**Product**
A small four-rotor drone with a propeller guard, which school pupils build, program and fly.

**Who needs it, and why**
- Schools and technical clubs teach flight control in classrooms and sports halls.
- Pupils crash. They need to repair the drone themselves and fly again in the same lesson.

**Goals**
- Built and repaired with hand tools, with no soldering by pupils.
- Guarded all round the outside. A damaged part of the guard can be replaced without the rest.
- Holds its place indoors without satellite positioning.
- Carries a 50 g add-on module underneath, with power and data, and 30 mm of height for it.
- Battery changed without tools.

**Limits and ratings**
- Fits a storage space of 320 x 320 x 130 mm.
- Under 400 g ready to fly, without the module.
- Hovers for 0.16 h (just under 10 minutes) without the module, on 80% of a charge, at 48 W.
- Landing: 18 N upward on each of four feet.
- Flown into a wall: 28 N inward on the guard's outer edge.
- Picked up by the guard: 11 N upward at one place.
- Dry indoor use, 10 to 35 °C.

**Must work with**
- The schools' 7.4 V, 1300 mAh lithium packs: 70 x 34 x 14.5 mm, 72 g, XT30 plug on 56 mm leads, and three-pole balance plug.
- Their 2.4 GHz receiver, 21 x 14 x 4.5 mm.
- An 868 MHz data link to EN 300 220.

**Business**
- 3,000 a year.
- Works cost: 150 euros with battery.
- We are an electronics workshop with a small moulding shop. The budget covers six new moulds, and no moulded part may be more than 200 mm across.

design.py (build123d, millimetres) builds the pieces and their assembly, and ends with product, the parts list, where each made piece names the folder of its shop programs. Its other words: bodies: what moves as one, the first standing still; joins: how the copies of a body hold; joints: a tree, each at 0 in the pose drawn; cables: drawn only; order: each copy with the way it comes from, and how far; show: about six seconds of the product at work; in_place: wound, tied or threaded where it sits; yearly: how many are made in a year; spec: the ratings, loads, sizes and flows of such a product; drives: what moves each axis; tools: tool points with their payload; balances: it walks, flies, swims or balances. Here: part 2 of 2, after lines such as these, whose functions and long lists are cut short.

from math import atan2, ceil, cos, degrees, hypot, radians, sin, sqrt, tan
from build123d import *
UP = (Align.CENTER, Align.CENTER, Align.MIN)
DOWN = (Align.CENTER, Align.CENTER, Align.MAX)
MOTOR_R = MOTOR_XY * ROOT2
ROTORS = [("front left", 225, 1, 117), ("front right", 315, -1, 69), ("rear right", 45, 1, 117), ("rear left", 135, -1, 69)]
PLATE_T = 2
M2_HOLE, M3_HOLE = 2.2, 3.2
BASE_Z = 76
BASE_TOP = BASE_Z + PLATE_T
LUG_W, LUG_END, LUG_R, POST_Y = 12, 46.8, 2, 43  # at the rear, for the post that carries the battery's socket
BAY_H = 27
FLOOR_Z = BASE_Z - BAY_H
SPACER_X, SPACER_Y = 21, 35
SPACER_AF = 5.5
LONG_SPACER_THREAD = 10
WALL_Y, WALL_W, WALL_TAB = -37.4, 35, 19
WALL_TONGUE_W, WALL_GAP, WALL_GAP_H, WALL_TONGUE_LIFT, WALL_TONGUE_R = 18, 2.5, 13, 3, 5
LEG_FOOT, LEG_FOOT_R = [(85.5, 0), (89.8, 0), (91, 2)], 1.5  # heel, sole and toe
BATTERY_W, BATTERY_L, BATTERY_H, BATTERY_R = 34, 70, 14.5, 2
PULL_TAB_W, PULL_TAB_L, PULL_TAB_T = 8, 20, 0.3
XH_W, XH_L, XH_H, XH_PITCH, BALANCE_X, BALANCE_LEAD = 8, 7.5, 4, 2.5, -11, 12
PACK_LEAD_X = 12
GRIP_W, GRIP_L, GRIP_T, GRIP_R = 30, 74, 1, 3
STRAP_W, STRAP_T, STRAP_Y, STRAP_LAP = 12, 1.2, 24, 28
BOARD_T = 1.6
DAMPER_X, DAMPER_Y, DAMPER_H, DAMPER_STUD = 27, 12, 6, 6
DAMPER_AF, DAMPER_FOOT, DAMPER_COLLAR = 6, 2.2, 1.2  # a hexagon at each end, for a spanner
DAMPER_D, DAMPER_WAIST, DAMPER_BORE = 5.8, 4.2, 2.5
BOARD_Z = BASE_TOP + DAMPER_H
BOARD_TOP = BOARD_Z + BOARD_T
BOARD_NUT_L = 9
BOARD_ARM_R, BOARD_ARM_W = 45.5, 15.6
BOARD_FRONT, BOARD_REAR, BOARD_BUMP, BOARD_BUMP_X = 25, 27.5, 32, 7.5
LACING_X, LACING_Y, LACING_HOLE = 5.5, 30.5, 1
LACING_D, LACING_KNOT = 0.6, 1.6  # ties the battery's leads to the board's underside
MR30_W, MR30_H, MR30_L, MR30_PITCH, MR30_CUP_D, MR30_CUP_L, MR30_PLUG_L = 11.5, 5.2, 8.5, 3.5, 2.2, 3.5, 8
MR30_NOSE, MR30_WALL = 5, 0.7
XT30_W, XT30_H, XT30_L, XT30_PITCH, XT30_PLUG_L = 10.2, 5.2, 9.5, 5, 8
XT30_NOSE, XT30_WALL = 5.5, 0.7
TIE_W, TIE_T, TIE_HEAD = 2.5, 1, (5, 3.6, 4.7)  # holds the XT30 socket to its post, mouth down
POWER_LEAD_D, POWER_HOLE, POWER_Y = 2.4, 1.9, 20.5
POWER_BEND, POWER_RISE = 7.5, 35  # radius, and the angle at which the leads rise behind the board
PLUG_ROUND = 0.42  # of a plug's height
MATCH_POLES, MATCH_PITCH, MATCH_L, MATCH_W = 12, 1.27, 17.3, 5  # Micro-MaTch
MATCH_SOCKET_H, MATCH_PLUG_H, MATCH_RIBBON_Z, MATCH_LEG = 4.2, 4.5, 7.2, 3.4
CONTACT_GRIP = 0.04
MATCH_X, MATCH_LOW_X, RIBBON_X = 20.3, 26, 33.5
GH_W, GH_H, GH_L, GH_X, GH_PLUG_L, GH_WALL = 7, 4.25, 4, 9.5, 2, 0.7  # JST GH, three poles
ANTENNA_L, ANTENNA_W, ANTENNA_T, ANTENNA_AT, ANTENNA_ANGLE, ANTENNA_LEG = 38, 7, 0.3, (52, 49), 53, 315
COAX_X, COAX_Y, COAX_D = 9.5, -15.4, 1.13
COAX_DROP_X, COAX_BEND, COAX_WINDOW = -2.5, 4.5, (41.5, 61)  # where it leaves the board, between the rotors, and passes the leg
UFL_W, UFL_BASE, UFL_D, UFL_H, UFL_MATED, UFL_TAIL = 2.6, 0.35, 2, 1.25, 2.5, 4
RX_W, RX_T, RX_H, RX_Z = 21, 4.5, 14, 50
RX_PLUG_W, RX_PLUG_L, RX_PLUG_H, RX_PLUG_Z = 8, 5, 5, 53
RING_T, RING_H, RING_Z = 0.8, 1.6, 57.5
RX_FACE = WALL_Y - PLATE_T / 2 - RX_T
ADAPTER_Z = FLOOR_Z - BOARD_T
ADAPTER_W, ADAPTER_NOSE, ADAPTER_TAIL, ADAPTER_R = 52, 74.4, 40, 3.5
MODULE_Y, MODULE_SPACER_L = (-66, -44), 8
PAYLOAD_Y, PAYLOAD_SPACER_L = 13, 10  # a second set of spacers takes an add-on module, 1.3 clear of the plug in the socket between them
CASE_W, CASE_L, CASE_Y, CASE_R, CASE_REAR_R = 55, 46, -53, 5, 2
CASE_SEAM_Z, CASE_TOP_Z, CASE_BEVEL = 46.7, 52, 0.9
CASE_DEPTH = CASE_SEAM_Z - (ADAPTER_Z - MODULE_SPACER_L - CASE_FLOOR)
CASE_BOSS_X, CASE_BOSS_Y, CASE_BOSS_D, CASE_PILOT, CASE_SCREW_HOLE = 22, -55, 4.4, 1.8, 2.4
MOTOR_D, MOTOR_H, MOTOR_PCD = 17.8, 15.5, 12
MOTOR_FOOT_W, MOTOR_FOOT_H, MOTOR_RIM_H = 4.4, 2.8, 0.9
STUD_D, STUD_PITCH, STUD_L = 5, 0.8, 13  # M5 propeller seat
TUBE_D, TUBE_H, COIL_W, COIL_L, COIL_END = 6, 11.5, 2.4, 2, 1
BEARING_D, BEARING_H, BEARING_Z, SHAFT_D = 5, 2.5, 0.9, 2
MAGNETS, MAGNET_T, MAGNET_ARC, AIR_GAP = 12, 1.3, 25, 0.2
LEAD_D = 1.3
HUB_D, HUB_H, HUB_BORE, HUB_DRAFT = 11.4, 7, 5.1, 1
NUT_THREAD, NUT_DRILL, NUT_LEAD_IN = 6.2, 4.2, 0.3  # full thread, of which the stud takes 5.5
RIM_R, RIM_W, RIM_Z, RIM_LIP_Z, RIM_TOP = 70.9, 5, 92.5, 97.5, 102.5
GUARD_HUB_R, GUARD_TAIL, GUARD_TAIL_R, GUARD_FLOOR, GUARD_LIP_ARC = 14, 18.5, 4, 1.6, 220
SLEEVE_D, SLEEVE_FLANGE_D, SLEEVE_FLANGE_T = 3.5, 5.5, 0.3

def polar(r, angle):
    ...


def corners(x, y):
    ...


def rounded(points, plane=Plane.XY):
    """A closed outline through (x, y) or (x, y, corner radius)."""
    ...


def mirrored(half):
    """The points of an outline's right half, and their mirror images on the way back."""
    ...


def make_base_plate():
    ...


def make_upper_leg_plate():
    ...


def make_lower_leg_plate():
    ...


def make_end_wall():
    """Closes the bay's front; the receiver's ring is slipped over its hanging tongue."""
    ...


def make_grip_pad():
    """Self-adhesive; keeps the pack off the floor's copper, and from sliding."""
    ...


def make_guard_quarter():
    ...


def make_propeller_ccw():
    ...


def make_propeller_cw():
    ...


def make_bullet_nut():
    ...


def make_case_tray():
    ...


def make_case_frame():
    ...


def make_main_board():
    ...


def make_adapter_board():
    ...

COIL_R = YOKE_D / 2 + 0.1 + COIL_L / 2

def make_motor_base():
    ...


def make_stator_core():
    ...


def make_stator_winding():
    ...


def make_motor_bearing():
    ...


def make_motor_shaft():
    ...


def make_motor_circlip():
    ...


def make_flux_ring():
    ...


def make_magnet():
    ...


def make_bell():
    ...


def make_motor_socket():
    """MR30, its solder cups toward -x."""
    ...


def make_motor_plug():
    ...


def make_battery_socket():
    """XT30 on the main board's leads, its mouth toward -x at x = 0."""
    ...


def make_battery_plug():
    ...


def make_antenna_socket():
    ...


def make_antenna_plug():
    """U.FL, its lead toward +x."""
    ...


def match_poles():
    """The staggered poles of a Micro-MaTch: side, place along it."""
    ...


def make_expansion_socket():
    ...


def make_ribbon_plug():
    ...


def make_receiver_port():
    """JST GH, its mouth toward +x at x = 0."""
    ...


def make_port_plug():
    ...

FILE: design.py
# ---------------------------------------------------------------- bought: battery, receiver, dampers, fasteners

def make_battery():
    with BuildPart() as pack:
        Box(BATTERY_W, BATTERY_L, BATTERY_H, align=UP)
        fillet(pack.edges(), BATTERY_R)
        with Locations((BALANCE_X, BATTERY_L / 2, 2 * BATTERY_R)):  # the pack is drawn out by this tab
            Box(PULL_TAB_W, PULL_TAB_L, PULL_TAB_T, align=(Align.CENTER, Align.MIN, Align.CENTER))
    return pack.part


def make_balance_plug():
    """JST XH, three poles, its leads toward -y."""
    with BuildPart() as plug:
        Box(XH_W, XH_L, XH_H, align=(Align.CENTER, Align.MIN, Align.CENTER))
        with Locations((0, XH_L, 0)):
            with GridLocations(XH_PITCH, 0, 3, 1):
                Box(1, XH_L, 1, mode=Mode.SUBTRACT)
    return plug.part


def make_receiver():
    with BuildPart() as receiver:
        with BuildSketch():
            RectangleRounded(RX_W, RX_T, 1)
        extrude(amount=RX_H)
        chamfer(receiver.edges().group_by(Axis.Z)[-1], 0.6)
        with Locations((0, -RX_T / 2, RX_PLUG_Z - RX_Z)):
            Box(RX_PLUG_W - 2, 2 * 3, RX_PLUG_H - 2, mode=Mode.SUBTRACT)
    return receiver.part


def make_receiver_plug():
    with BuildPart() as plug:
        Box(RX_PLUG_W, RX_PLUG_L, RX_PLUG_H, align=(Align.CENTER, Align.MAX, Align.CENTER))
        chamfer(plug.edges().group_by(Axis.Y)[0], 0.6)
        Box(RX_PLUG_W - 2 + CONTACT_GRIP, 3, RX_PLUG_H - 2, align=(Align.CENTER, Align.MIN, Align.CENTER))
    return plug.part


def make_elastic_ring():
    """As stretched round the receiver and the end wall's tongue, from the wall's front face."""
    def loop(grow):
        return rounded(mirrored([(RX_W / 2 + grow, -RX_T - grow, 1 + grow), (RX_W / 2 + grow, 0), (WALL_TONGUE_W / 2 + 0.2 + grow, PLATE_T + grow, 0.2 + grow)]))
    with BuildPart() as ring:
        extrude(loop(RING_T), amount=RING_H)
        extrude(loop(0), amount=RING_H, mode=Mode.SUBTRACT)
    return ring.part


def make_battery_strap():
    """As drawn tight over the pack and through the floor, from the floor's underside, where its ends lap."""
    def loop(grow):
        return rounded(mirrored([(BATTERY_W / 2 + grow, -grow, 0.3 + grow), (BATTERY_W / 2 + grow, BOARD_T + GRIP_T + BATTERY_H + grow, BATTERY_R + grow)]), Plane.XZ)
    with BuildPart() as strap:
        extrude(loop(STRAP_T), amount=STRAP_W / 2, both=True)
        extrude(loop(0), amount=STRAP_W / 2, both=True, mode=Mode.SUBTRACT)
        with BuildSketch(Plane.XY.offset(-STRAP_T)):
            RectangleRounded(STRAP_LAP, STRAP_W, 2)
        extrude(amount=-STRAP_T)
    return strap.part


def make_socket_tie():
    """As drawn tight round the post and the socket, about the post's axis."""
    flat, corner, r = SPACER_AF / 2, SPACER_AF / sqrt(3), PLUG_ROUND * XT30_H
    inside = rounded(mirrored([(corner / 2, -flat), (corner, 0), (XT30_W / 2, flat + 0.8 * r), (XT30_W / 2, flat + XT30_H, r)]))
    with BuildPart() as tie:
        with BuildSketch():
            add(inside)
            offset(amount=TIE_T)
            add(inside, mode=Mode.SUBTRACT)
        extrude(amount=TIE_W / 2, both=True)
        with Locations((0, flat + XT30_H, 0)):  # the head lies to the rear, where its tail is drawn and cut
            Box(*TIE_HEAD, align=(Align.CENTER, Align.MIN, Align.CENTER))
    return tie.part


def make_lead_lacing():
    """Through two holes in the main board and round both leads, from the board's underside; the knot lies between the leads."""
    x, low = LACING_X - LACING_D / 2, -POWER_LEAD_D
    inside = rounded(mirrored([(x, BOARD_T), (x, 0), ((XT30_PITCH + POWER_LEAD_D) / 2 - 0.4, low, POWER_LEAD_D / 2)]))
    with BuildPart() as lacing:
        with BuildSketch(Plane.XZ):
            add(inside)
            offset(amount=LACING_D)
            add(inside, mode=Mode.SUBTRACT)
        extrude(amount=LACING_D / 2, both=True)
        with Locations((0, 0, low)):
            Sphere(LACING_KNOT / 2)
    return lacing.part


def make_antenna():
    with BuildPart() as antenna:
        with BuildSketch():
            RectangleRounded(ANTENNA_L, ANTENNA_W, 1, align=(Align.MIN, Align.CENTER))
        extrude(amount=ANTENNA_T)
        Box(UFL_TAIL, UFL_D, ANTENNA_T + COAX_D, align=(Align.MIN, Align.CENTER, Align.MIN))  # the lead is soldered on here
    return antenna.part


def make_guard_sleeve():
    """As long as the hub's floor is thick: the screw's force goes through it to the plate, and spares the polycarbonate."""
    with BuildPart() as sleeve:
        Cylinder(SLEEVE_FLANGE_D / 2, SLEEVE_FLANGE_T, align=UP)
        Cylinder(SLEEVE_D / 2, GUARD_FLOOR, align=DOWN)
        chamfer(sleeve.edges().group_by(Axis.Z)[0], 0.1)
        Cylinder(M2_HOLE / 2, 4 * GUARD_FLOOR, mode=Mode.SUBTRACT)
    return sleeve.part


def make_damper_foot():
    with BuildPart() as foot:
        with BuildSketch():
            RegularPolygon(DAMPER_AF / 2, 6, major_radius=False)
            Circle(1.5, mode=Mode.SUBTRACT)
        extrude(amount=DAMPER_FOOT)
    return foot.part


def make_damper_rubber():
    """Waisted, and hollow where the mould's pin stood in the foot's thread."""
    low, high = DAMPER_FOOT, DAMPER_H - DAMPER_COLLAR
    with BuildPart() as rubber:
        with BuildSketch(Plane.XZ):
            with BuildLine():
                Polyline((DAMPER_D / 2, high), (DAMPER_BORE / 2, high), (DAMPER_BORE / 2, low), (DAMPER_D / 2, low))
                ThreePointArc((DAMPER_D / 2, low), (DAMPER_WAIST / 2, (low + high) / 2), (DAMPER_D / 2, high))
            make_face()
        revolve(axis=Axis.Z)
    return rubber.part


def make_damper_stud():
    with BuildPart() as stud:
        with BuildSketch(Plane.XY.offset(DAMPER_H)):
            RegularPolygon(DAMPER_AF / 2, 6, major_radius=False)
        extrude(amount=-DAMPER_COLLAR)
        with Locations((0, 0, DAMPER_H)):
            Cylinder(1.5, DAMPER_STUD, align=UP)
        chamfer(stud.edges().group_by(Axis.Z)[-1], 0.35)
    return stud.part


def spacer(length, depth):
    """Hexagon spacer with M3 in both ends."""
    with BuildPart() as post:
        Cylinder(0.59 * SPACER_AF, length, align=UP)
        chamfer(post.edges().filter_by(GeomType.CIRCLE), 0.44)
        with BuildSketch():
            RegularPolygon(SPACER_AF / 2, 6, major_radius=False, rotation=30)
        extrude(amount=length, mode=Mode.INTERSECT)
        with Locations((0, 0, 0), (0, 0, length - depth)):
            Cylinder(1.5, depth, align=UP, mode=Mode.SUBTRACT)
    return post.part


def make_long_spacer():
    return spacer(BAY_H, LONG_SPACER_THREAD)


def make_module_spacer():
    return spacer(MODULE_SPACER_L, MODULE_SPACER_L / 2)


def make_payload_spacer():
    return spacer(PAYLOAD_SPACER_L, PAYLOAD_SPACER_L / 2)


def make_board_nut():
    return spacer(BOARD_NUT_L, BOARD_NUT_L / 2)


def hex_socket_screw(d, length, head, key, depth):
    with BuildPart() as screw:
        revolve(rounded([(0, -length), (0.38 * d, -length), (d / 2, 0.12 * d - length), (d / 2, 0), *head], Plane.XZ), Axis.Z)
        with BuildSketch(Plane.XY.offset(head[-1][1])):
            RegularPolygon(key / 2, 6, major_radius=False)
        extrude(amount=-depth, mode=Mode.SUBTRACT)
    return screw.part


def button_screw(length):
    return hex_socket_screw(3, length, [(2.85, 0), (2.85, 0.25), (2.2, 1.25, 2), (1.2, 1.65), (0, 1.65)], 2, 1.1)


def cap_screw(length):
    return hex_socket_screw(2, length, [(1.9, 0), (1.9, 1.8), (1.72, 2), (0, 2)], 1.5, 1.1)


def make_case_screw():
    with BuildPart() as screw:
        revolve(rounded([(0, -6.5), (0.2, -6.5), (1.1, -4.74), (1.1, 0), (2.1, 0), (2.1, 1.06), (1.4, 1.83), (0, 1.83)], Plane.XZ), Axis.Z)
        with Locations((0, 0, 1.83)):
            Box(2, 0.5, 2, mode=Mode.SUBTRACT)
            Box(0.5, 2, 2, mode=Mode.SUBTRACT)
    return screw.part


# ---------------------------------------------------------------- places

PROP_Z = BASE_TOP + MOTOR_H
PLUG_Z = BOARD_TOP + MR30_CUP_D / 2
BATTERY_Z = FLOOR_Z + GRIP_T
BATTERY_Y = WALL_Y + PLATE_T / 2 + RING_T + BATTERY_L / 2
BATTERY_END = BATTERY_Y + BATTERY_L / 2
PACK_LEAD_Z = BATTERY_Z + BATTERY_H - 2 * BATTERY_R
XT30_Y = POST_Y + (SPACER_AF + XT30_H) / 2
XT30_Z = BASE_Z - XT30_L  # the socket's back butts under the lug, and the pack slides in below its mouth
PAYLOAD_Z = ADAPTER_Z - PAYLOAD_SPACER_L
GH_Z = BOARD_Z - GH_H / 2
HEADINGS = [heading for _, heading, _, _ in ROTORS]
MATCH_PLACES = [(i * x, 0, z) for x, z in ((MATCH_X, BOARD_TOP), (MATCH_LOW_X, FLOOR_Z)) for i in (-1, 1)]
MODULE_PLACES = [(i * SPACER_X, y) for i in (-1, 1) for y in MODULE_Y]
PAYLOAD_PLACES = corners(SPACER_X, PAYLOAD_Y)


def on_arm(heading, r, z):
    return Location((*polar(r, heading), z), (0, 0, heading))


def on_rotor(k, z):
    _, heading, _, blades = ROTORS[k]
    return Location((*polar(MOTOR_R, heading), z), (0, 0, blades))


def from_below(x, y, z):
    return Location((x, y, z), (180, 0, 0))


def on_leg():
    """The antenna's upper end, with x down the leg and z off its face."""
    return on_arm(ANTENNA_LEG, *ANTENNA_AT) * Location((0, PLATE_T / 2, 0), (-90, 0, ANTENNA_ANGLE))


def on_coax():
    """The antenna's socket, with x along the plug's lead."""
    return Location((COAX_X, COAX_Y, BOARD_TOP), (0, 0, 180))


def upright(heading, origin):
    """A plate stood on edge, its middle plane through the origin along the heading."""
    return Location(origin, (0, 0, heading)) * Location((0, PLATE_T / 2, 0), (90, 0, 0))


if __name__ == "__main__":
    motors = [on_arm(heading, MOTOR_R, BASE_TOP) for heading in HEADINGS]
    bells = [on_rotor(k, BASE_TOP) for k in range(4)]
    guard, nut, bell, magnet, bearing = make_guard_quarter(), make_bullet_nut(), make_bell(), make_magnet(), make_motor_bearing()
    ccw, cw = make_propeller_ccw(), make_propeller_cw()
    motor_base, core, winding, shaft, circlip, flux_ring = make_motor_base(), make_stator_core(), make_stator_winding(), make_motor_shaft(), make_motor_circlip(), make_flux_ring()
    damper_foot, damper_rubber, damper_stud = make_damper_foot(), make_damper_rubber(), make_damper_stud()
    long_spacer, module_spacer, payload_spacer, board_nut = make_long_spacer(), make_module_spacer(), make_payload_spacer(), make_board_nut()
    motor_socket, motor_plug, match_socket, match_plug = make_motor_socket(), make_motor_plug(), make_expansion_socket(), make_ribbon_plug()
    m3x10, m3x5, m3x4, m2x4, m2x6, case_screw = button_screw(10), button_screw(5), button_screw(4), cap_screw(4), cap_screw(6), make_case_screw()
    sleeve, sleeves = make_guard_sleeve(), [place * from_below(*polar(MOTOR_PCD / 2, a), -PLATE_T - GUARD_FLOOR) for place in motors for a in (135, 315)]
    tray_z, xt30 = CASE_SEAM_Z - CASE_DEPTH, Location((0, XT30_Y, XT30_Z), (0, 0, 90)) * Rot(0, -90, 0)
    assembly = Compound(children=[
        Location((0, 0, BASE_Z)) * make_base_plate(),  # Base plate-1
        upright(45, (0, 0, 0)) * make_upper_leg_plate(),  # Upper leg plate-1
        upright(-45, (0, 0, 0)) * make_lower_leg_plate(),  # Lower leg plate-1
        upright(0, (0, WALL_Y, FLOOR_Z)) * make_end_wall(),  # End wall-1
        *[on_arm(heading, MOTOR_R, 0) * guard for heading in HEADINGS],  # Guard quarter
        Location((0, 0, BOARD_Z)) * make_main_board(),  # Main board-1
        Location((0, 0, ADAPTER_Z)) * make_adapter_board(),  # Adapter board-1
        Location((0, CASE_Y, CASE_SEAM_Z)) * make_case_tray(),  # Case tray-1
        Location((0, CASE_Y, CASE_SEAM_Z)) * make_case_frame(),  # Case frame-1
        *[on_rotor(k, PROP_Z) * ccw for k in (0, 2)],  # Propeller CCW
        *[on_rotor(k, PROP_Z) * cw for k in (1, 3)],  # Propeller CW
        *[on_rotor(k, PROP_Z + HUB_H) * nut for k in (0, 2)],  # Silver nut
        *[on_rotor(k, PROP_Z + HUB_H) * nut for k in (1, 3)],  # Black nut
        *[place * motor_base for place in motors],  # Motor base
        *[place * core for place in motors],  # Stator core
        *[place * winding for place in motors],  # Stator winding
        *[place * Pos(0, 0, z) * bearing for place in motors for z in (BEARING_Z, TUBE_H - BEARING_H)],  # Motor bearing
        *[place * bell for place in bells],  # Motor bell
        *[place * flux_ring for place in bells],  # Flux ring
        *[place * Rot(0, 0, k * 360 / MAGNETS) * magnet for place in bells for k in range(MAGNETS)],  # Magnet
        *[place * shaft for place in bells],  # Motor shaft
        *[place * circlip for place in bells],  # Motor circlip
        *[place * from_below(*polar(MOTOR_PCD / 2, a), -PLATE_T) * m2x4 for place in motors for a in (45, 225)],  # Motor screw
        *[place * sleeve for place in sleeves],  # Guard sleeve
        *[place * Pos(0, 0, SLEEVE_FLANGE_T) * m2x6 for place in sleeves],  # Guard screw
        *[Location((x, y, FLOOR_Z)) * long_spacer for x, y in corners(SPACER_X, SPACER_Y)],  # Long spacer
        *[Location((x, y, BASE_TOP)) * m3x10 for x, y in corners(SPACER_X, SPACER_Y)],  # Bay screw
        *[from_below(x, y, ADAPTER_Z) * m3x10 for x, y in corners(SPACER_X, SPACER_Y)],  # Bay screw
        *[Location((x, y, ADAPTER_Z - MODULE_SPACER_L)) * module_spacer for x, y in MODULE_PLACES],  # Module spacer
        *[Location((x, y, PAYLOAD_Z)) * payload_spacer for x, y in PAYLOAD_PLACES],  # Payload spacer
        Location((0, POST_Y, BASE_Z - MODULE_SPACER_L), (0, 0, 90)) * module_spacer,  # Socket post-1
        *[Location((x, y, FLOOR_Z)) * m3x5 for x, y in MODULE_PLACES + PAYLOAD_PLACES],  # Module screw
        *[from_below(x, y, tray_z) * m3x5 for x, y in MODULE_PLACES],  # Module screw
        Location((0, POST_Y, BASE_TOP)) * m3x5,  # Module screw-13
        *[from_below(i * CASE_BOSS_X, CASE_BOSS_Y, tray_z) * case_screw for i in (-1, 1)],  # Case screw
        *[Location((x, y, BASE_TOP)) * damper_foot for x, y in corners(DAMPER_X, DAMPER_Y)],  # Damper foot
        *[Location((x, y, BASE_TOP)) * damper_rubber for x, y in corners(DAMPER_X, DAMPER_Y)],  # Damper rubber
        *[Location((x, y, BASE_TOP)) * damper_stud for x, y in corners(DAMPER_X, DAMPER_Y)],  # Damper stud
        *[from_below(x, y, BASE_Z) * m3x4 for x, y in corners(DAMPER_X, DAMPER_Y)],  # Damper screw
        *[Location((x, y, BOARD_TOP)) * board_nut for x, y in corners(DAMPER_X, DAMPER_Y)],  # Board nut
        *[on_arm(heading, BOARD_ARM_R, PLUG_Z) * motor_socket for heading in HEADINGS],  # Motor socket
        *[on_arm(heading, BOARD_ARM_R + MR30_L, PLUG_Z) * motor_plug for heading in HEADINGS],  # Motor plug
        *[Location(place) * match_socket for place in MATCH_PLACES],  # Expansion socket
        from_below(0, 0, ADAPTER_Z) * match_socket,  # Expansion socket-5
        *[Location(place) * Pos(0, 0, MATCH_SOCKET_H) * match_plug for place in MATCH_PLACES],  # Ribbon plug
        xt30 * make_battery_socket(),  # Battery socket-1
        xt30 * Rot(0, 0, 180) * make_battery_plug(),  # Battery plug-1
        Location((0, POST_Y, BASE_Z - MODULE_SPACER_L / 2)) * make_socket_tie(),  # Socket tie-1
        Location((0, LACING_Y, BOARD_Z)) * make_lead_lacing(),  # Lead lacing-1
        Location((COAX_X, COAX_Y, BOARD_TOP)) * make_antenna_socket(),  # Antenna socket-1
        on_coax() * make_antenna_plug(),  # Antenna plug-1
        on_leg() * make_antenna(),  # Antenna-1
        Location((GH_X, -BOARD_FRONT, GH_Z), (0, 0, -90)) * make_receiver_port(),  # Receiver port-1
        Location((GH_X, -BOARD_FRONT, GH_Z), (0, 0, -90)) * make_port_plug(),  # Port plug-1
        Location((0, BATTERY_Y, BATTERY_Z)) * make_battery(),  # Battery-1
        Location((BALANCE_X, BATTERY_END + BALANCE_LEAD, PACK_LEAD_Z)) * make_balance_plug(),  # Balance plug-1
        Location((0, ADAPTER_TAIL - 1 - GRIP_L / 2, FLOOR_Z)) * make_grip_pad(),  # Grip pad-1
        Location((0, STRAP_Y, ADAPTER_Z)) * make_battery_strap(),  # Battery strap-1
        Location((0, RX_FACE + RX_T / 2, RX_Z)) * make_receiver(),  # Receiver-1
        Location((0, RX_FACE, RX_PLUG_Z)) * make_receiver_plug(),  # Receiver plug-1
        Location((0, RX_FACE + RX_T, RING_Z)) * make_elastic_ring(),  # Elastic ring-1
    ])


def copies(name, first, last=None):
    return [f"{name}-{k}" for k in range(first, (last or first) + 1)]


def thread(d, pitch, start, end, male=False):
    return {"male": male, "d": d, "pitch": pitch, "from": start, "to": end}


def spacer_threads(length, depth):
    return [thread(3, 0.5, [0, 0, 0], [0, 0, depth]), thread(3, 0.5, [0, 0, length], [0, 0, length - depth])]


def rotor_parts(k):
    return [f"{name}-{k + 1}" for name in ("Motor bell", "Flux ring", "Motor shaft", "Motor circlip")] + copies("Magnet", k * MAGNETS + 1, (k + 1) * MAGNETS)


def stator_parts(k):
    return [f"{name}-{k + 1}" for name in ("Motor base", "Stator core", "Stator winding")] + copies("Motor bearing", 2 * k + 1, 2 * k + 2)


def propeller_and_nut(k):
    return [f"{name}-{k // 2 + 1}" for name in (("Propeller CCW", "Silver nut"), ("Propeller CW", "Black nut"))[k % 2]]


def beside_arm(heading, r, side, z):
    return list((on_arm(heading, r, z) * Pos(0, side, 0)).position)


def motor_lead(heading, k, colour):
    out = [*polar(1, heading), 0]
    return {"d": LEAD_D, "finish": f"{colour} silicone", "through": [
        ["frame", beside_arm(heading, BOARD_ARM_R + MR30_L + MR30_PLUG_L, k * 2, PLUG_Z), out],
        ["frame", beside_arm(heading, MOTOR_R - MOTOR_D / 2 - 1, k * LEAD_D, BASE_TOP + 1), out],
        ["frame", beside_arm(heading, MOTOR_R - COIL_R - 1.7, k * LEAD_D, BASE_TOP + 1), out]]}


def ribbon_core(i, y):
    top, low, bend = BOARD_TOP + MATCH_RIBBON_Z, FLOOR_Z + MATCH_RIBBON_Z, RIBBON_X - MATCH_LOW_X - MATCH_W / 2
    return {"d": 1.2, "finish": "#2b2b2d plastic", "through": [
        ["frame", [i * (MATCH_X + MATCH_W / 2), y, top], [i, 0, 0]], ["frame", [i * RIBBON_X, y, BOARD_Z - 1], [0, 0, -1]],
        ["frame", [i * RIBBON_X, y, low + bend], [0, 0, -1]], ["frame", [i * (MATCH_LOW_X + MATCH_W / 2), y, low], [-i, 0, 0]]]}


def balance_lead(k, colour):
    return {"d": LEAD_D, "finish": f"{colour} silicone", "through": [["frame", [BALANCE_X + k * XH_PITCH, BATTERY_END + y, PACK_LEAD_Z], REAR] for y in (0, BALANCE_LEAD)]}


def bend(start, heading, toward, r, angle):
    """Points with their headings along an arc of a lead, which sets off from start and turns toward one side."""
    start, heading, toward = Vector(start), Vector(heading), Vector(toward)
    steps = ceil(angle / 45)
    turns = [polar(1, angle * k / steps) for k in range(steps + 1)]
    return [["frame", list(start + heading * r * s + toward * r * (1 - c)), list(heading * c + toward * s)] for c, s in turns]


def pack_lead(side, colour):
    """From the pack past its plug, down, and up into it: 56 long, where a way by the blades would be 78."""
    x, r = side * XT30_PITCH / 2, POWER_BEND
    beyond = sqrt((2 * r) ** 2 - PACK_LEAD_X ** 2)
    down = bend((PACK_LEAD_X + x, XT30_Y + beyond - r, PACK_LEAD_Z), REAR, BELOW, r, 90)
    up = bend(down[-1][1], BELOW, Vector(-PACK_LEAD_X, -beyond).normalized(), r, 180)
    return {"d": POWER_LEAD_D, "finish": f"{colour} silicone", "through": [
        ["frame", [PACK_LEAD_X + x, BATTERY_END, PACK_LEAD_Z], REAR], *down, *up[1:], ["frame", [x, XT30_Y, XT30_Z - XT30_PLUG_L], ABOVE]]}

def power_lead(side, colour):
    """From its hole along the main board's underside, through the lacing, and down into the socket in an arch that leaves the board free.
    From lacing to socket it is 25 long, where a way by the blades would be 44."""
    x, z, r = side * XT30_PITCH / 2, BOARD_Z - POWER_LEAD_D / 2, POWER_BEND
    rise = bend((x, XT30_Y - r - 2 * polar(r, POWER_RISE)[1], z), REAR, ABOVE, r, POWER_RISE)
    arch = bend(*rise[-1][1:], (0, *polar(1, POWER_RISE - 90)), r, POWER_RISE + 90)
    return {"d": POWER_LEAD_D, "finish": f"{colour} silicone", "through": [["frame", [x, POWER_Y, z], REAR], *rise, *arch[1:], ["frame", [x, XT30_Y, BASE_Z], BELOW]]}


def antenna_lead():
    """Behind the USB socket, over the main board's front edge, down through the slot in the base plate's tongue, and through the leg's window."""
    start, end = on_coax() * Pos(UFL_TAIL, 0, (UFL_MATED + UFL_H) / 2), on_leg() * Pos(0, 0, ANTENNA_T + COAX_D / 2)
    across = bend(start.position, LEFT, FRONT, start.position.X - COAX_DROP_X, 90)
    drop = bend((COAX_DROP_X, -BOARD_FRONT, start.position.Z), FRONT, BELOW, COAX_BEND, 90)
    under = bend((COAX_DROP_X, -BOARD_FRONT - COAX_BEND, BASE_Z), BELOW, RIGHT, COAX_BEND, 70)
    return {"d": COAX_D, "finish": "black plastic", "through": [
        *across, *drop, *under, ["frame", [*polar(COAX_WINDOW[0], ANTENNA_LEG), COAX_WINDOW[1]], [1, -0.2, -0.8]],
        ["frame", list(end.position), list(end.x_axis.direction)]]}


MOTOR = "brushless outrunner motor 1306, 3100 KV, 7.4 V 6 A, M5 stud (two right-hand, two left-hand)"
DAMPER = "waisted buffer mount M3 x 6 high, silicone 10 Shore A, hexagons 6 across flats, plain stud 6 mm and tapped foot"
BATTERY = "lithium polymer battery pack 2S 7.4 V 1300 mAh 25C with 56 mm leads, XT30 plug, balance plug and pull tab"
LAMINATE = {"material": "FR4", "finish": "black"}
CASE = {"material": "ABS", "finish": "#454648 plastic"}
PROPELLER = {"material": "PA6-GF30", "finish": "#ff5a26 plastic"}
NUT_THREADS = [thread(STUD_D, STUD_PITCH, [0, 0, 0], [0, 0, NUT_THREAD])]
SHORT_SPACER = {"bought": "hexagon standoff M3 x 8, female-female, 5.5 across flats, nylon", "material": "PA6", "finish": "black plastic", "grams": 0.2,
                "threads": spacer_threads(MODULE_SPACER_L, MODULE_SPACER_L / 2)}
ABOVE, BELOW, FRONT, REAR, LEFT, RIGHT = [0, 0, 1], [0, 0, -1], [0, -1, 0], [0, 1, 0], [-1, 0, 0], [1, 0, 0]

product = {
    "name": "Educational quadcopter with propeller guard",
    "yearly": 3000,
    "pieces": {
        "Base plate": {"folder": "base_plate", **LAMINATE},
        "Upper leg plate": {"folder": "upper_leg_plate", **LAMINATE},
        "Lower leg plate": {"folder": "lower_leg_plate", **LAMINATE},
        "End wall": {"folder": "end_wall", **LAMINATE},
        "Grip pad": {"folder": "grip_pad", "material": "rubber CR", "finish": "black rubber"},
        "Guard quarter": {"folder": "guard_quarter", "material": "PC", "finish": "clear"},
        "Main board": {"folder": "main_board", "material": "FR4", "finish": "black"},
        "Adapter board": {"folder": "adapter_board", "material": "FR4", "finish": "black"},
        "Case tray": {"folder": "case_tray", **CASE},
        "Case frame": {"folder": "case_frame", **CASE},
        "Propeller CCW": {"folder": "propeller_ccw", **PROPELLER},
        "Propeller CW": {"folder": "propeller_cw", **PROPELLER},
        "Silver nut": {"folder": "silver_nut", "material": "aluminium 6061-T6", "finish": "anodised aluminium", "threads": NUT_THREADS},
        "Black nut": {"folder": "black_nut", "material": "aluminium 6061-T6", "finish": "black anodised", "threads": NUT_THREADS},
        "Motor base": {"bought": MOTOR, "material": "aluminium", "finish": "black anodised", "grams": 1.2,
                       "threads": [thread(2, 0.4, [*polar(MOTOR_PCD / 2, a), 0], [*polar(MOTOR_PCD / 2, a), MOTOR_FOOT_H]) for a in HEADINGS]},
        "Stator core": {"bought": MOTOR, "material": "silicon steel", "finish": "steel", "grams": 2.2},
        "Stator winding": {"bought": MOTOR, "material": "copper", "finish": "copper", "grams": 1.7},
        "Motor bearing": {"bought": MOTOR, "material": "bearing steel", "finish": "steel", "grams": 0.2},
        "Motor bell": {"bought": MOTOR, "material": "aluminium", "finish": "black anodised", "grams": 1.4,
                       "threads": [thread(STUD_D, STUD_PITCH, [0, 0, MOTOR_H], [0, 0, MOTOR_H + STUD_L], male=True)]},
        "Flux ring": {"bought": MOTOR, "material": "steel", "finish": "black paint", "grams": 3.2},
        "Magnet": {"bought": MOTOR, "material": "neodymium", "finish": "nickel", "grams": 0.18},
        "Motor shaft": {"bought": MOTOR, "material": "hardened steel", "finish": "steel", "grams": 0.4},
        "Motor circlip": {"bought": MOTOR, "material": "spring steel", "finish": "blackened steel", "grams": 0.03},
        # The screws that go into the motors carry a nylon locking patch; the dampers' threads have none
        "Motor screw": {"bought": "ISO4762 M2x4"},
        "Guard screw": {"bought": "ISO4762 M2x6"},
        "Guard sleeve": {"bought": "flanged compression limiter for M2, 2.2 x 3.5 x 1.6, flange 5.5, nickel-plated brass", "material": "brass", "finish": "nickel", "grams": 0.13},
        "Bay screw": {"bought": "ISO7380 M3x10", "finish": "zinc steel"},
        "Module screw": {"bought": "ISO7380 M3x5"},
        "Damper screw": {"bought": "ISO7380 M3x4"},  # 2 mm of steel thread outlasts the damper's rubber
        "Case screw": {"bought": "TAPPING 2.2x6.5"},
        "Long spacer": {"bought": "hexagon standoff M3 x 27, female-female, 5.5 across flats, nylon", "material": "PA6", "finish": "black plastic", "grams": 0.7,
                        "threads": spacer_threads(BAY_H, LONG_SPACER_THREAD)},
        "Module spacer": SHORT_SPACER,
        "Socket post": SHORT_SPACER,
        "Payload spacer": {"bought": "hexagon standoff M3 x 10, female-female, 5.5 across flats, nylon", "material": "PA6", "finish": "black plastic", "grams": 0.25,
                           "threads": spacer_threads(PAYLOAD_SPACER_L, PAYLOAD_SPACER_L / 2)},
        "Board nut": {"bought": "hexagon standoff M3 x 9, female-female, 5.5 across flats, nickel-plated brass", "material": "brass", "finish": "nickel", "grams": 1.5,
                      "threads": spacer_threads(BOARD_NUT_L, BOARD_NUT_L / 2)},
        "Damper foot": {"bought": DAMPER, "material": "steel", "finish": "blackened steel", "grams": 0.4, "threads": [thread(3, 0.5, [0, 0, 0], [0, 0, DAMPER_FOOT])]},
        "Damper rubber": {"bought": DAMPER, "material": "silicone", "finish": "black rubber", "grams": 0.04},
        "Damper stud": {"bought": DAMPER, "material": "steel", "finish": "blackened steel", "grams": 0.6,
                        "threads": [thread(3, 0.5, [0, 0, DAMPER_H], [0, 0, DAMPER_H + DAMPER_STUD], male=True)]},
        "Motor socket": {"bought": "MR30 three-pole connector, male, 15 A", "material": "PA6 and brass", "finish": "#f5c518 plastic", "grams": 0.9},
        "Motor plug": {"bought": "MR30 three-pole plug with sheath, female, 15 A", "material": "PA6 and brass", "finish": "#4a4b4d plastic", "grams": 1.1},
        "Expansion socket": {"bought": "Micro-MaTch socket, 12 poles, surface mount, 1.5 A", "material": "PA6 and bronze", "finish": "#a8403f plastic", "grams": 0.5},
        "Ribbon plug": {"bought": "Micro-MaTch ribbon plug, 12 poles, 1.5 A", "material": "PBT and bronze", "finish": "#a8403f plastic", "grams": 0.6},
        "Battery socket": {"bought": "XT30 two-pole connector for leads, male, 15 A, 30 A peak", "material": "PA6 and brass", "finish": "#f5c518 plastic", "grams": 1.2},
        "Battery plug": {"bought": "XT30 two-pole plug of the pack's leads, female, 15 A, 30 A peak", "material": "PA6 and brass", "finish": "#f5c518 plastic", "grams": 1.1},
        "Socket tie": {"bought": "black nylon cable tie, 2.5 wide, 80 N, closed round post and socket", "material": "PA66", "finish": "black plastic", "grams": 0.2},
        "Lead lacing": {"bought": "lacing cord 0.6, waxed polyester", "material": "polyester cord", "finish": "black fabric", "grams": 0.02},
        "Antenna socket": {"bought": "U.FL coaxial socket, surface mount, 50 ohm", "material": "brass", "finish": "gold", "grams": 0.02},
        "Antenna plug": {"bought": "U.FL coaxial plug of the antenna's lead", "material": "brass", "finish": "gold", "grams": 0.06},
        "Antenna": {"bought": "flexible antenna 868 MHz, 38 x 7, self-adhesive, with 85 mm of 1.13 coaxial lead", "material": "polyimide and copper",
                    "finish": "black plastic", "grams": 0.6},
        "Receiver port": {"bought": "JST GH connector, three poles, side entry", "material": "PA6 and bronze", "finish": "#c9c9c6 plastic", "grams": 0.15},
        "Port plug": {"bought": "JST GH plug, three poles", "material": "PBT and bronze", "finish": "#c9c9c6 plastic", "grams": 0.1},
        "Battery": {"bought": BATTERY, "material": "lithium polymer cells in shrink sleeve", "finish": "#202022 plastic", "grams": 72},
        "Balance plug": {"bought": BATTERY, "material": "PA6", "finish": "white plastic", "grams": 0.4},
        "Battery strap": {"bought": "hook-and-loop battery strap 12 x 140, back to back", "material": "nylon fabric", "finish": "black fabric", "grams": 1},
        "Receiver": {"bought": "radio receiver 2.4 GHz, 8 channels, PPM and serial, 5 V 40 mA", "material": "circuit board in shrink sleeve", "finish": "#2a2a2c plastic", "grams": 2},
        "Receiver plug": {"bought": "three-pole plug of the receiver's lead", "material": "PA6 and bronze", "finish": "white plastic", "grams": 0.3},
        "Elastic ring": {"bought": "rubber band 12 x 1.6 x 0.8", "material": "rubber", "finish": "black rubber", "grams": 0.1},
    },
    "bodies": {"frame": [], **{f"{name} rotor": rotor_parts(k) + propeller_and_nut(k) for k, (name, *_) in enumerate(ROTORS)}},
    "joins": [
        *[[f"Motor socket-{k}", "Main board-1", "solder"] for k in (1, 2, 3, 4)],
        *[[f"Motor plug-{k}", f"Motor socket-{k}", "press"] for k in (1, 2, 3, 4)],
        *[[f"Expansion socket-{k}", "Main board-1" if k < 3 else "Adapter board-1", "solder"] for k in (1, 2, 3, 4, 5)],
        *[[f"Ribbon plug-{k}", f"Expansion socket-{k}", "press"] for k in (1, 2, 3, 4)],
        *[[name, "Main board-1", "solder"] for name in ("Antenna socket-1", "Receiver port-1")],
        ["Battery plug-1", "Battery socket-1", "press"],
        ["Socket tie-1", "Battery socket-1", "tie"],
        ["Socket tie-1", "Socket post-1", "tie"],
        ["Lead lacing-1", "Main board-1", "tie"],
        ["Port plug-1", "Receiver port-1", "press"],
        ["Receiver plug-1", "Receiver-1", "press"],
        ["Antenna plug-1", "Antenna socket-1", "press"],
        ["Antenna-1", "Lower leg plate-1", "glue"],
        ["Grip pad-1", "Adapter board-1", "glue"],
        ["Battery strap-1", "Battery-1", "tie"],
        ["Battery strap-1", "Adapter board-1", "tie"],
        *[[f"Guard quarter-{k}", f"Guard quarter-{k % 4 + 1}", "snap"] for k in (1, 2, 3, 4)],
        ["Elastic ring-1", "Receiver-1", "tie"],  # a closed ring, stretched over both and not knotted
        ["Elastic ring-1", "End wall-1", "tie"],
    ],
    "joints": [{"name": name, "type": "hinge", "on": "frame", "moves": f"{name} rotor", "at": [*polar(MOTOR_R, heading), BASE_TOP], "axis": [0, 0, sense]}
               for name, heading, sense, _ in ROTORS],
    # Direct drive, 3.1 mN m per ampere. Hover takes 7.5 mN m at 9,800 rpm; the 6 A peak gives 15,000 rpm and 2 N of thrust.
    "drives": [{"joint": name, "by": [f"Stator winding-{k + 1}", f"Motor bell-{k + 1}"], "rated": 0.012, "peak": 0.0175, "speed": 90000, "brake": False}
               for k, (name, *_) in enumerate(ROTORS)],
    "tools": [{"on": "Adapter board-1", "at": [0, 0, PAYLOAD_Z], "payload_kg": 0.05}],  # on the payload spacers
    "balances": True,
    # Rails
    #   VBAT  battery, 7.4 V (8.4 V full), 6.5 A in hover, 24 A peak; XT30 pair on the frame, red and black leads laced to the board, J1, then a 30 A fuse.
    #   +5V   step-down converter on the main board, 1.4 A by its tracks: LEDs, receiver, and 1 A for an add-on module.
    #   +3V3  regulator on the main board, 0.25 A drawn: autopilot, sensors, radio, drive controllers.
    #   +2V8, +1V8  regulators on the adapter board, 20 and 10 mA drawn: rangefinder and flow camera.
    # Loads and inputs
    #   Each motor: the six-transistor bridge on its arm of the main board, 6 A peak; three leads and an MR30 plug (J11 to J14).
    #     Rotor position comes from the back-EMF on the same leads; there is no encoder and no brake. A drive that loses it switches off.
    #   Flow camera (SPI): left ribbon, J2. Rangefinder (I2C): right ribbon, J3.
    #   Add-on module: both ribbons, then the socket under the floor (5 V, 3.3 V, I2C, serial port, LED data, one free pin).
    #   Receiver: three-core lead to J4; its stick commands stop the motors, and they alone start them. Antenna: coaxial lead to J6.
    #   Pulling the XT30 plug down out of its socket cuts all drives. The autopilot reads the pack through a divider and lands at 6.4 V;
    #   its supply holds down to 4 V. On the ground, with the motors stopped, it trips a latch at 6.6 V that holds +5V and +3V3 off until the plug is pulled.
    #   The pack has no protection board of its own, and is charged outside.
    "cables": [
        *[motor_lead(heading, k, colour) for heading in HEADINGS for k, colour in ((1, "red"), (0, "white"), (-1, "black"))],
        *[ribbon_core(i, y) for i in (-1, 1) for _, y in match_poles()],
        *[lead(side, colour) for side, colour in ((1, "red"), (-1, "black")) for lead in (power_lead, pack_lead)],
        *[balance_lead(k, colour) for k, colour in ((1, "red"), (0, "white"), (-1, "black"))],
        antenna_lead(),
        {"d": 1.2, "finish": "#3a3a3c plastic", "through": [
            ["frame", [GH_X, -BOARD_FRONT - GH_PLUG_L, GH_Z], FRONT], ["frame", [GH_X, -46, BASE_Z - 2], [0, -0.3, -1]],
            ["frame", [GH_X + 1, -53, 56], [0, -1, -0.7]], ["frame", [5, -61, 52], [-1, 0, 0]], ["frame", [0, RX_FACE - RX_PLUG_L, RX_PLUG_Z], REAR]]},
    ],
    "order": [
        {"put": ["Base plate-1"]},
        *[step for k in range(4) for step in (
            {"put": stator_parts(k) + rotor_parts(k), "from": ABOVE, "travel": 20},
            {"put": copies("Motor screw", 2 * k + 1, 2 * k + 2), "from": BELOW, "travel": 10})],
        {"put": copies("Long spacer", 1, 4) + ["Socket post-1"], "from": BELOW, "travel": 10},
        {"put": copies("Bay screw", 1, 4) + ["Module screw-13"], "from": ABOVE, "travel": 35},
        *[{"put": [f"Damper {part}-{k}" for part in ("foot", "rubber", "stud")], "from": ABOVE, "travel": 30} for k in (1, 2, 3, 4)],
        {"put": copies("Damper screw", 1, 4), "from": BELOW, "travel": 35},  # against a spanner on the foot
        # To change a quarter, the guard's screws come out and the ring is pulled apart the same way, first into halves
        *[{"group": half, "steps": [{"put": [f"Guard quarter-{left}"]}, {"put": [f"Guard quarter-{right}"], "from": [1, 0, 0], "travel": 20}]}
          for half, left, right in (("front of guard", 1, 2), ("rear of guard", 4, 3))],
        {"group": "guard", "steps": [{"put": ["@front of guard"]}, {"put": ["@rear of guard"], "from": REAR, "travel": 20}]},
        {"put": ["@guard"], "from": BELOW, "travel": 60},
        {"put": copies("Guard sleeve", 1, 8), "from": BELOW, "travel": 30},
        {"put": copies("Guard screw", 1, 8), "from": BELOW, "travel": 35},
        {"put": ["Upper leg plate-1"], "from": BELOW, "travel": 40},
        {"put": ["Lower leg plate-1"], "from": BELOW, "travel": 85},
        {"put": ["Antenna-1"], "from": [*polar(1, ANTENNA_LEG + 90), 0], "travel": 20},  # its plug goes through the leg's window and up the tongue's slot
        {"group": "end wall", "steps": [
            {"put": ["End wall-1"]},
            {"put": ["Receiver-1"], "from": FRONT, "travel": 10},
            {"put": ["Elastic ring-1"], "in_place": "wound"}]},  # slipped on over the tongue's free end
        {"put": ["@end wall"], "from": BELOW, "travel": 85},
        {"group": "bay floor", "steps": [
            {"put": ["Adapter board-1"]},
            {"put": copies("Expansion socket", 3, 4), "from": ABOVE, "travel": 10},
            {"put": ["Expansion socket-5"] + copies("Module spacer", 1, 4) + copies("Payload spacer", 1, 4), "from": BELOW, "travel": 10},
            {"put": ["Grip pad-1"] + copies("Module screw", 1, 8), "from": ABOVE, "travel": 15}]},
        {"put": ["@bay floor"], "from": BELOW, "travel": 60},
        {"put": copies("Bay screw", 5, 8), "from": BELOW, "travel": 60},
        {"put": ["Case frame-1"], "path": [[0, 0, 12], [0, -70, 0]]},
        {"put": ["Case tray-1"], "from": BELOW, "travel": 50},
        {"put": copies("Module screw", 9, 12) + copies("Case screw", 1, 2), "from": BELOW, "travel": 50},
        {"put": ["Receiver plug-1"], "path": [[0, -5, 0], [0, 0, 8], [0, -50, 0]]},
        {"group": "autopilot", "steps": [
            {"put": ["Main board-1"]},
            {"put": copies("Motor socket", 1, 4) + copies("Expansion socket", 1, 2), "from": ABOVE, "travel": 10},
            {"put": ["Antenna socket-1"], "from": ABOVE, "travel": 10},
            {"put": ["Receiver port-1"], "from": BELOW, "travel": 10},
            {"put": ["Lead lacing-1"], "in_place": "tied"}]},
        {"put": ["@autopilot"], "from": ABOVE, "travel": 35},
        {"put": copies("Board nut", 1, 4), "from": ABOVE, "travel": 25},  # 0.3 N m, against a spanner on the stud's hexagon
        {"put": ["Battery socket-1"], "from": REAR, "travel": 20},  # on the main board's leads
        {"put": ["Socket tie-1"], "in_place": "tied"},
        {"put": ["Antenna plug-1"], "from": ABOVE, "travel": 10},
        *[{"put": [f"Motor plug-{k + 1}"], "path": [[*polar(MR30_NOSE + 2, heading), 0], [0, 0, 30]]} for k, heading in enumerate(HEADINGS)],
        {"put": copies("Ribbon plug", 1, 2), "from": ABOVE, "travel": 25},
        *[{"put": [f"Ribbon plug-{k}"], "path": [[0, 0, 5], [i * 70, 0, 0]]} for k, i in ((3, -1), (4, 1))],
        {"put": ["Port plug-1"], "path": [[0, -8, 0], [0, 0, 30]]},
        {"put": copies("Propeller CCW", 1, 2) + copies("Propeller CW", 1, 2), "from": ABOVE, "travel": 25},
        {"put": copies("Silver nut", 1, 2) + copies("Black nut", 1, 2), "from": ABOVE, "travel": 20},
        {"put": ["Battery-1", "Balance plug-1"], "from": REAR, "travel": 190},
        {"put": ["Battery strap-1"], "in_place": "threaded"},
        {"put": ["Battery plug-1"], "path": [[0, 0, -XT30_NOSE - 2], [0, 20, 0]]},
    ],
    "show": [
        {"light": True, "seconds": 0.5},
        {"move": {name: 540 for name, *_ in ROTORS}, "seconds": 1.5},
        {"move": {name: 5400 for name, *_ in ROTORS}, "seconds": 4, "steady": True},
    ],
    "spec": {"size": [290, 290, 120], "grams": 355, "volts": 7.4, "watts": 48, "run_hours": 0.16, "loads": [
        *[{"on": f"Motor base-{k}", "newtons": 2.1, "way": ABOVE} for k in (1, 2, 3, 4)],  # full thrust
        *[{"on": f"{name} leg plate-1", "newtons": 18, "way": ABOVE, "at": [*polar(LEG_FOOT[1][0], heading), 0]}
          for name, heading in (("Upper", 225), ("Lower", 315))],  # a hard landing, at 20 g on four feet
        {"on": "Guard quarter-3", "newtons": 28, "way": [-1, -1, 0], "at": [*polar(MOTOR_R + RIM_R + RIM_W, 45), RIM_LIP_Z + 2]},  # flown into a wall
        {"on": "Guard quarter-1", "newtons": 11, "way": ABOVE, "at": [*polar(MOTOR_R + RIM_R + 1, 225), RIM_Z]}]},  # picked up by the rim, at 3 g
}
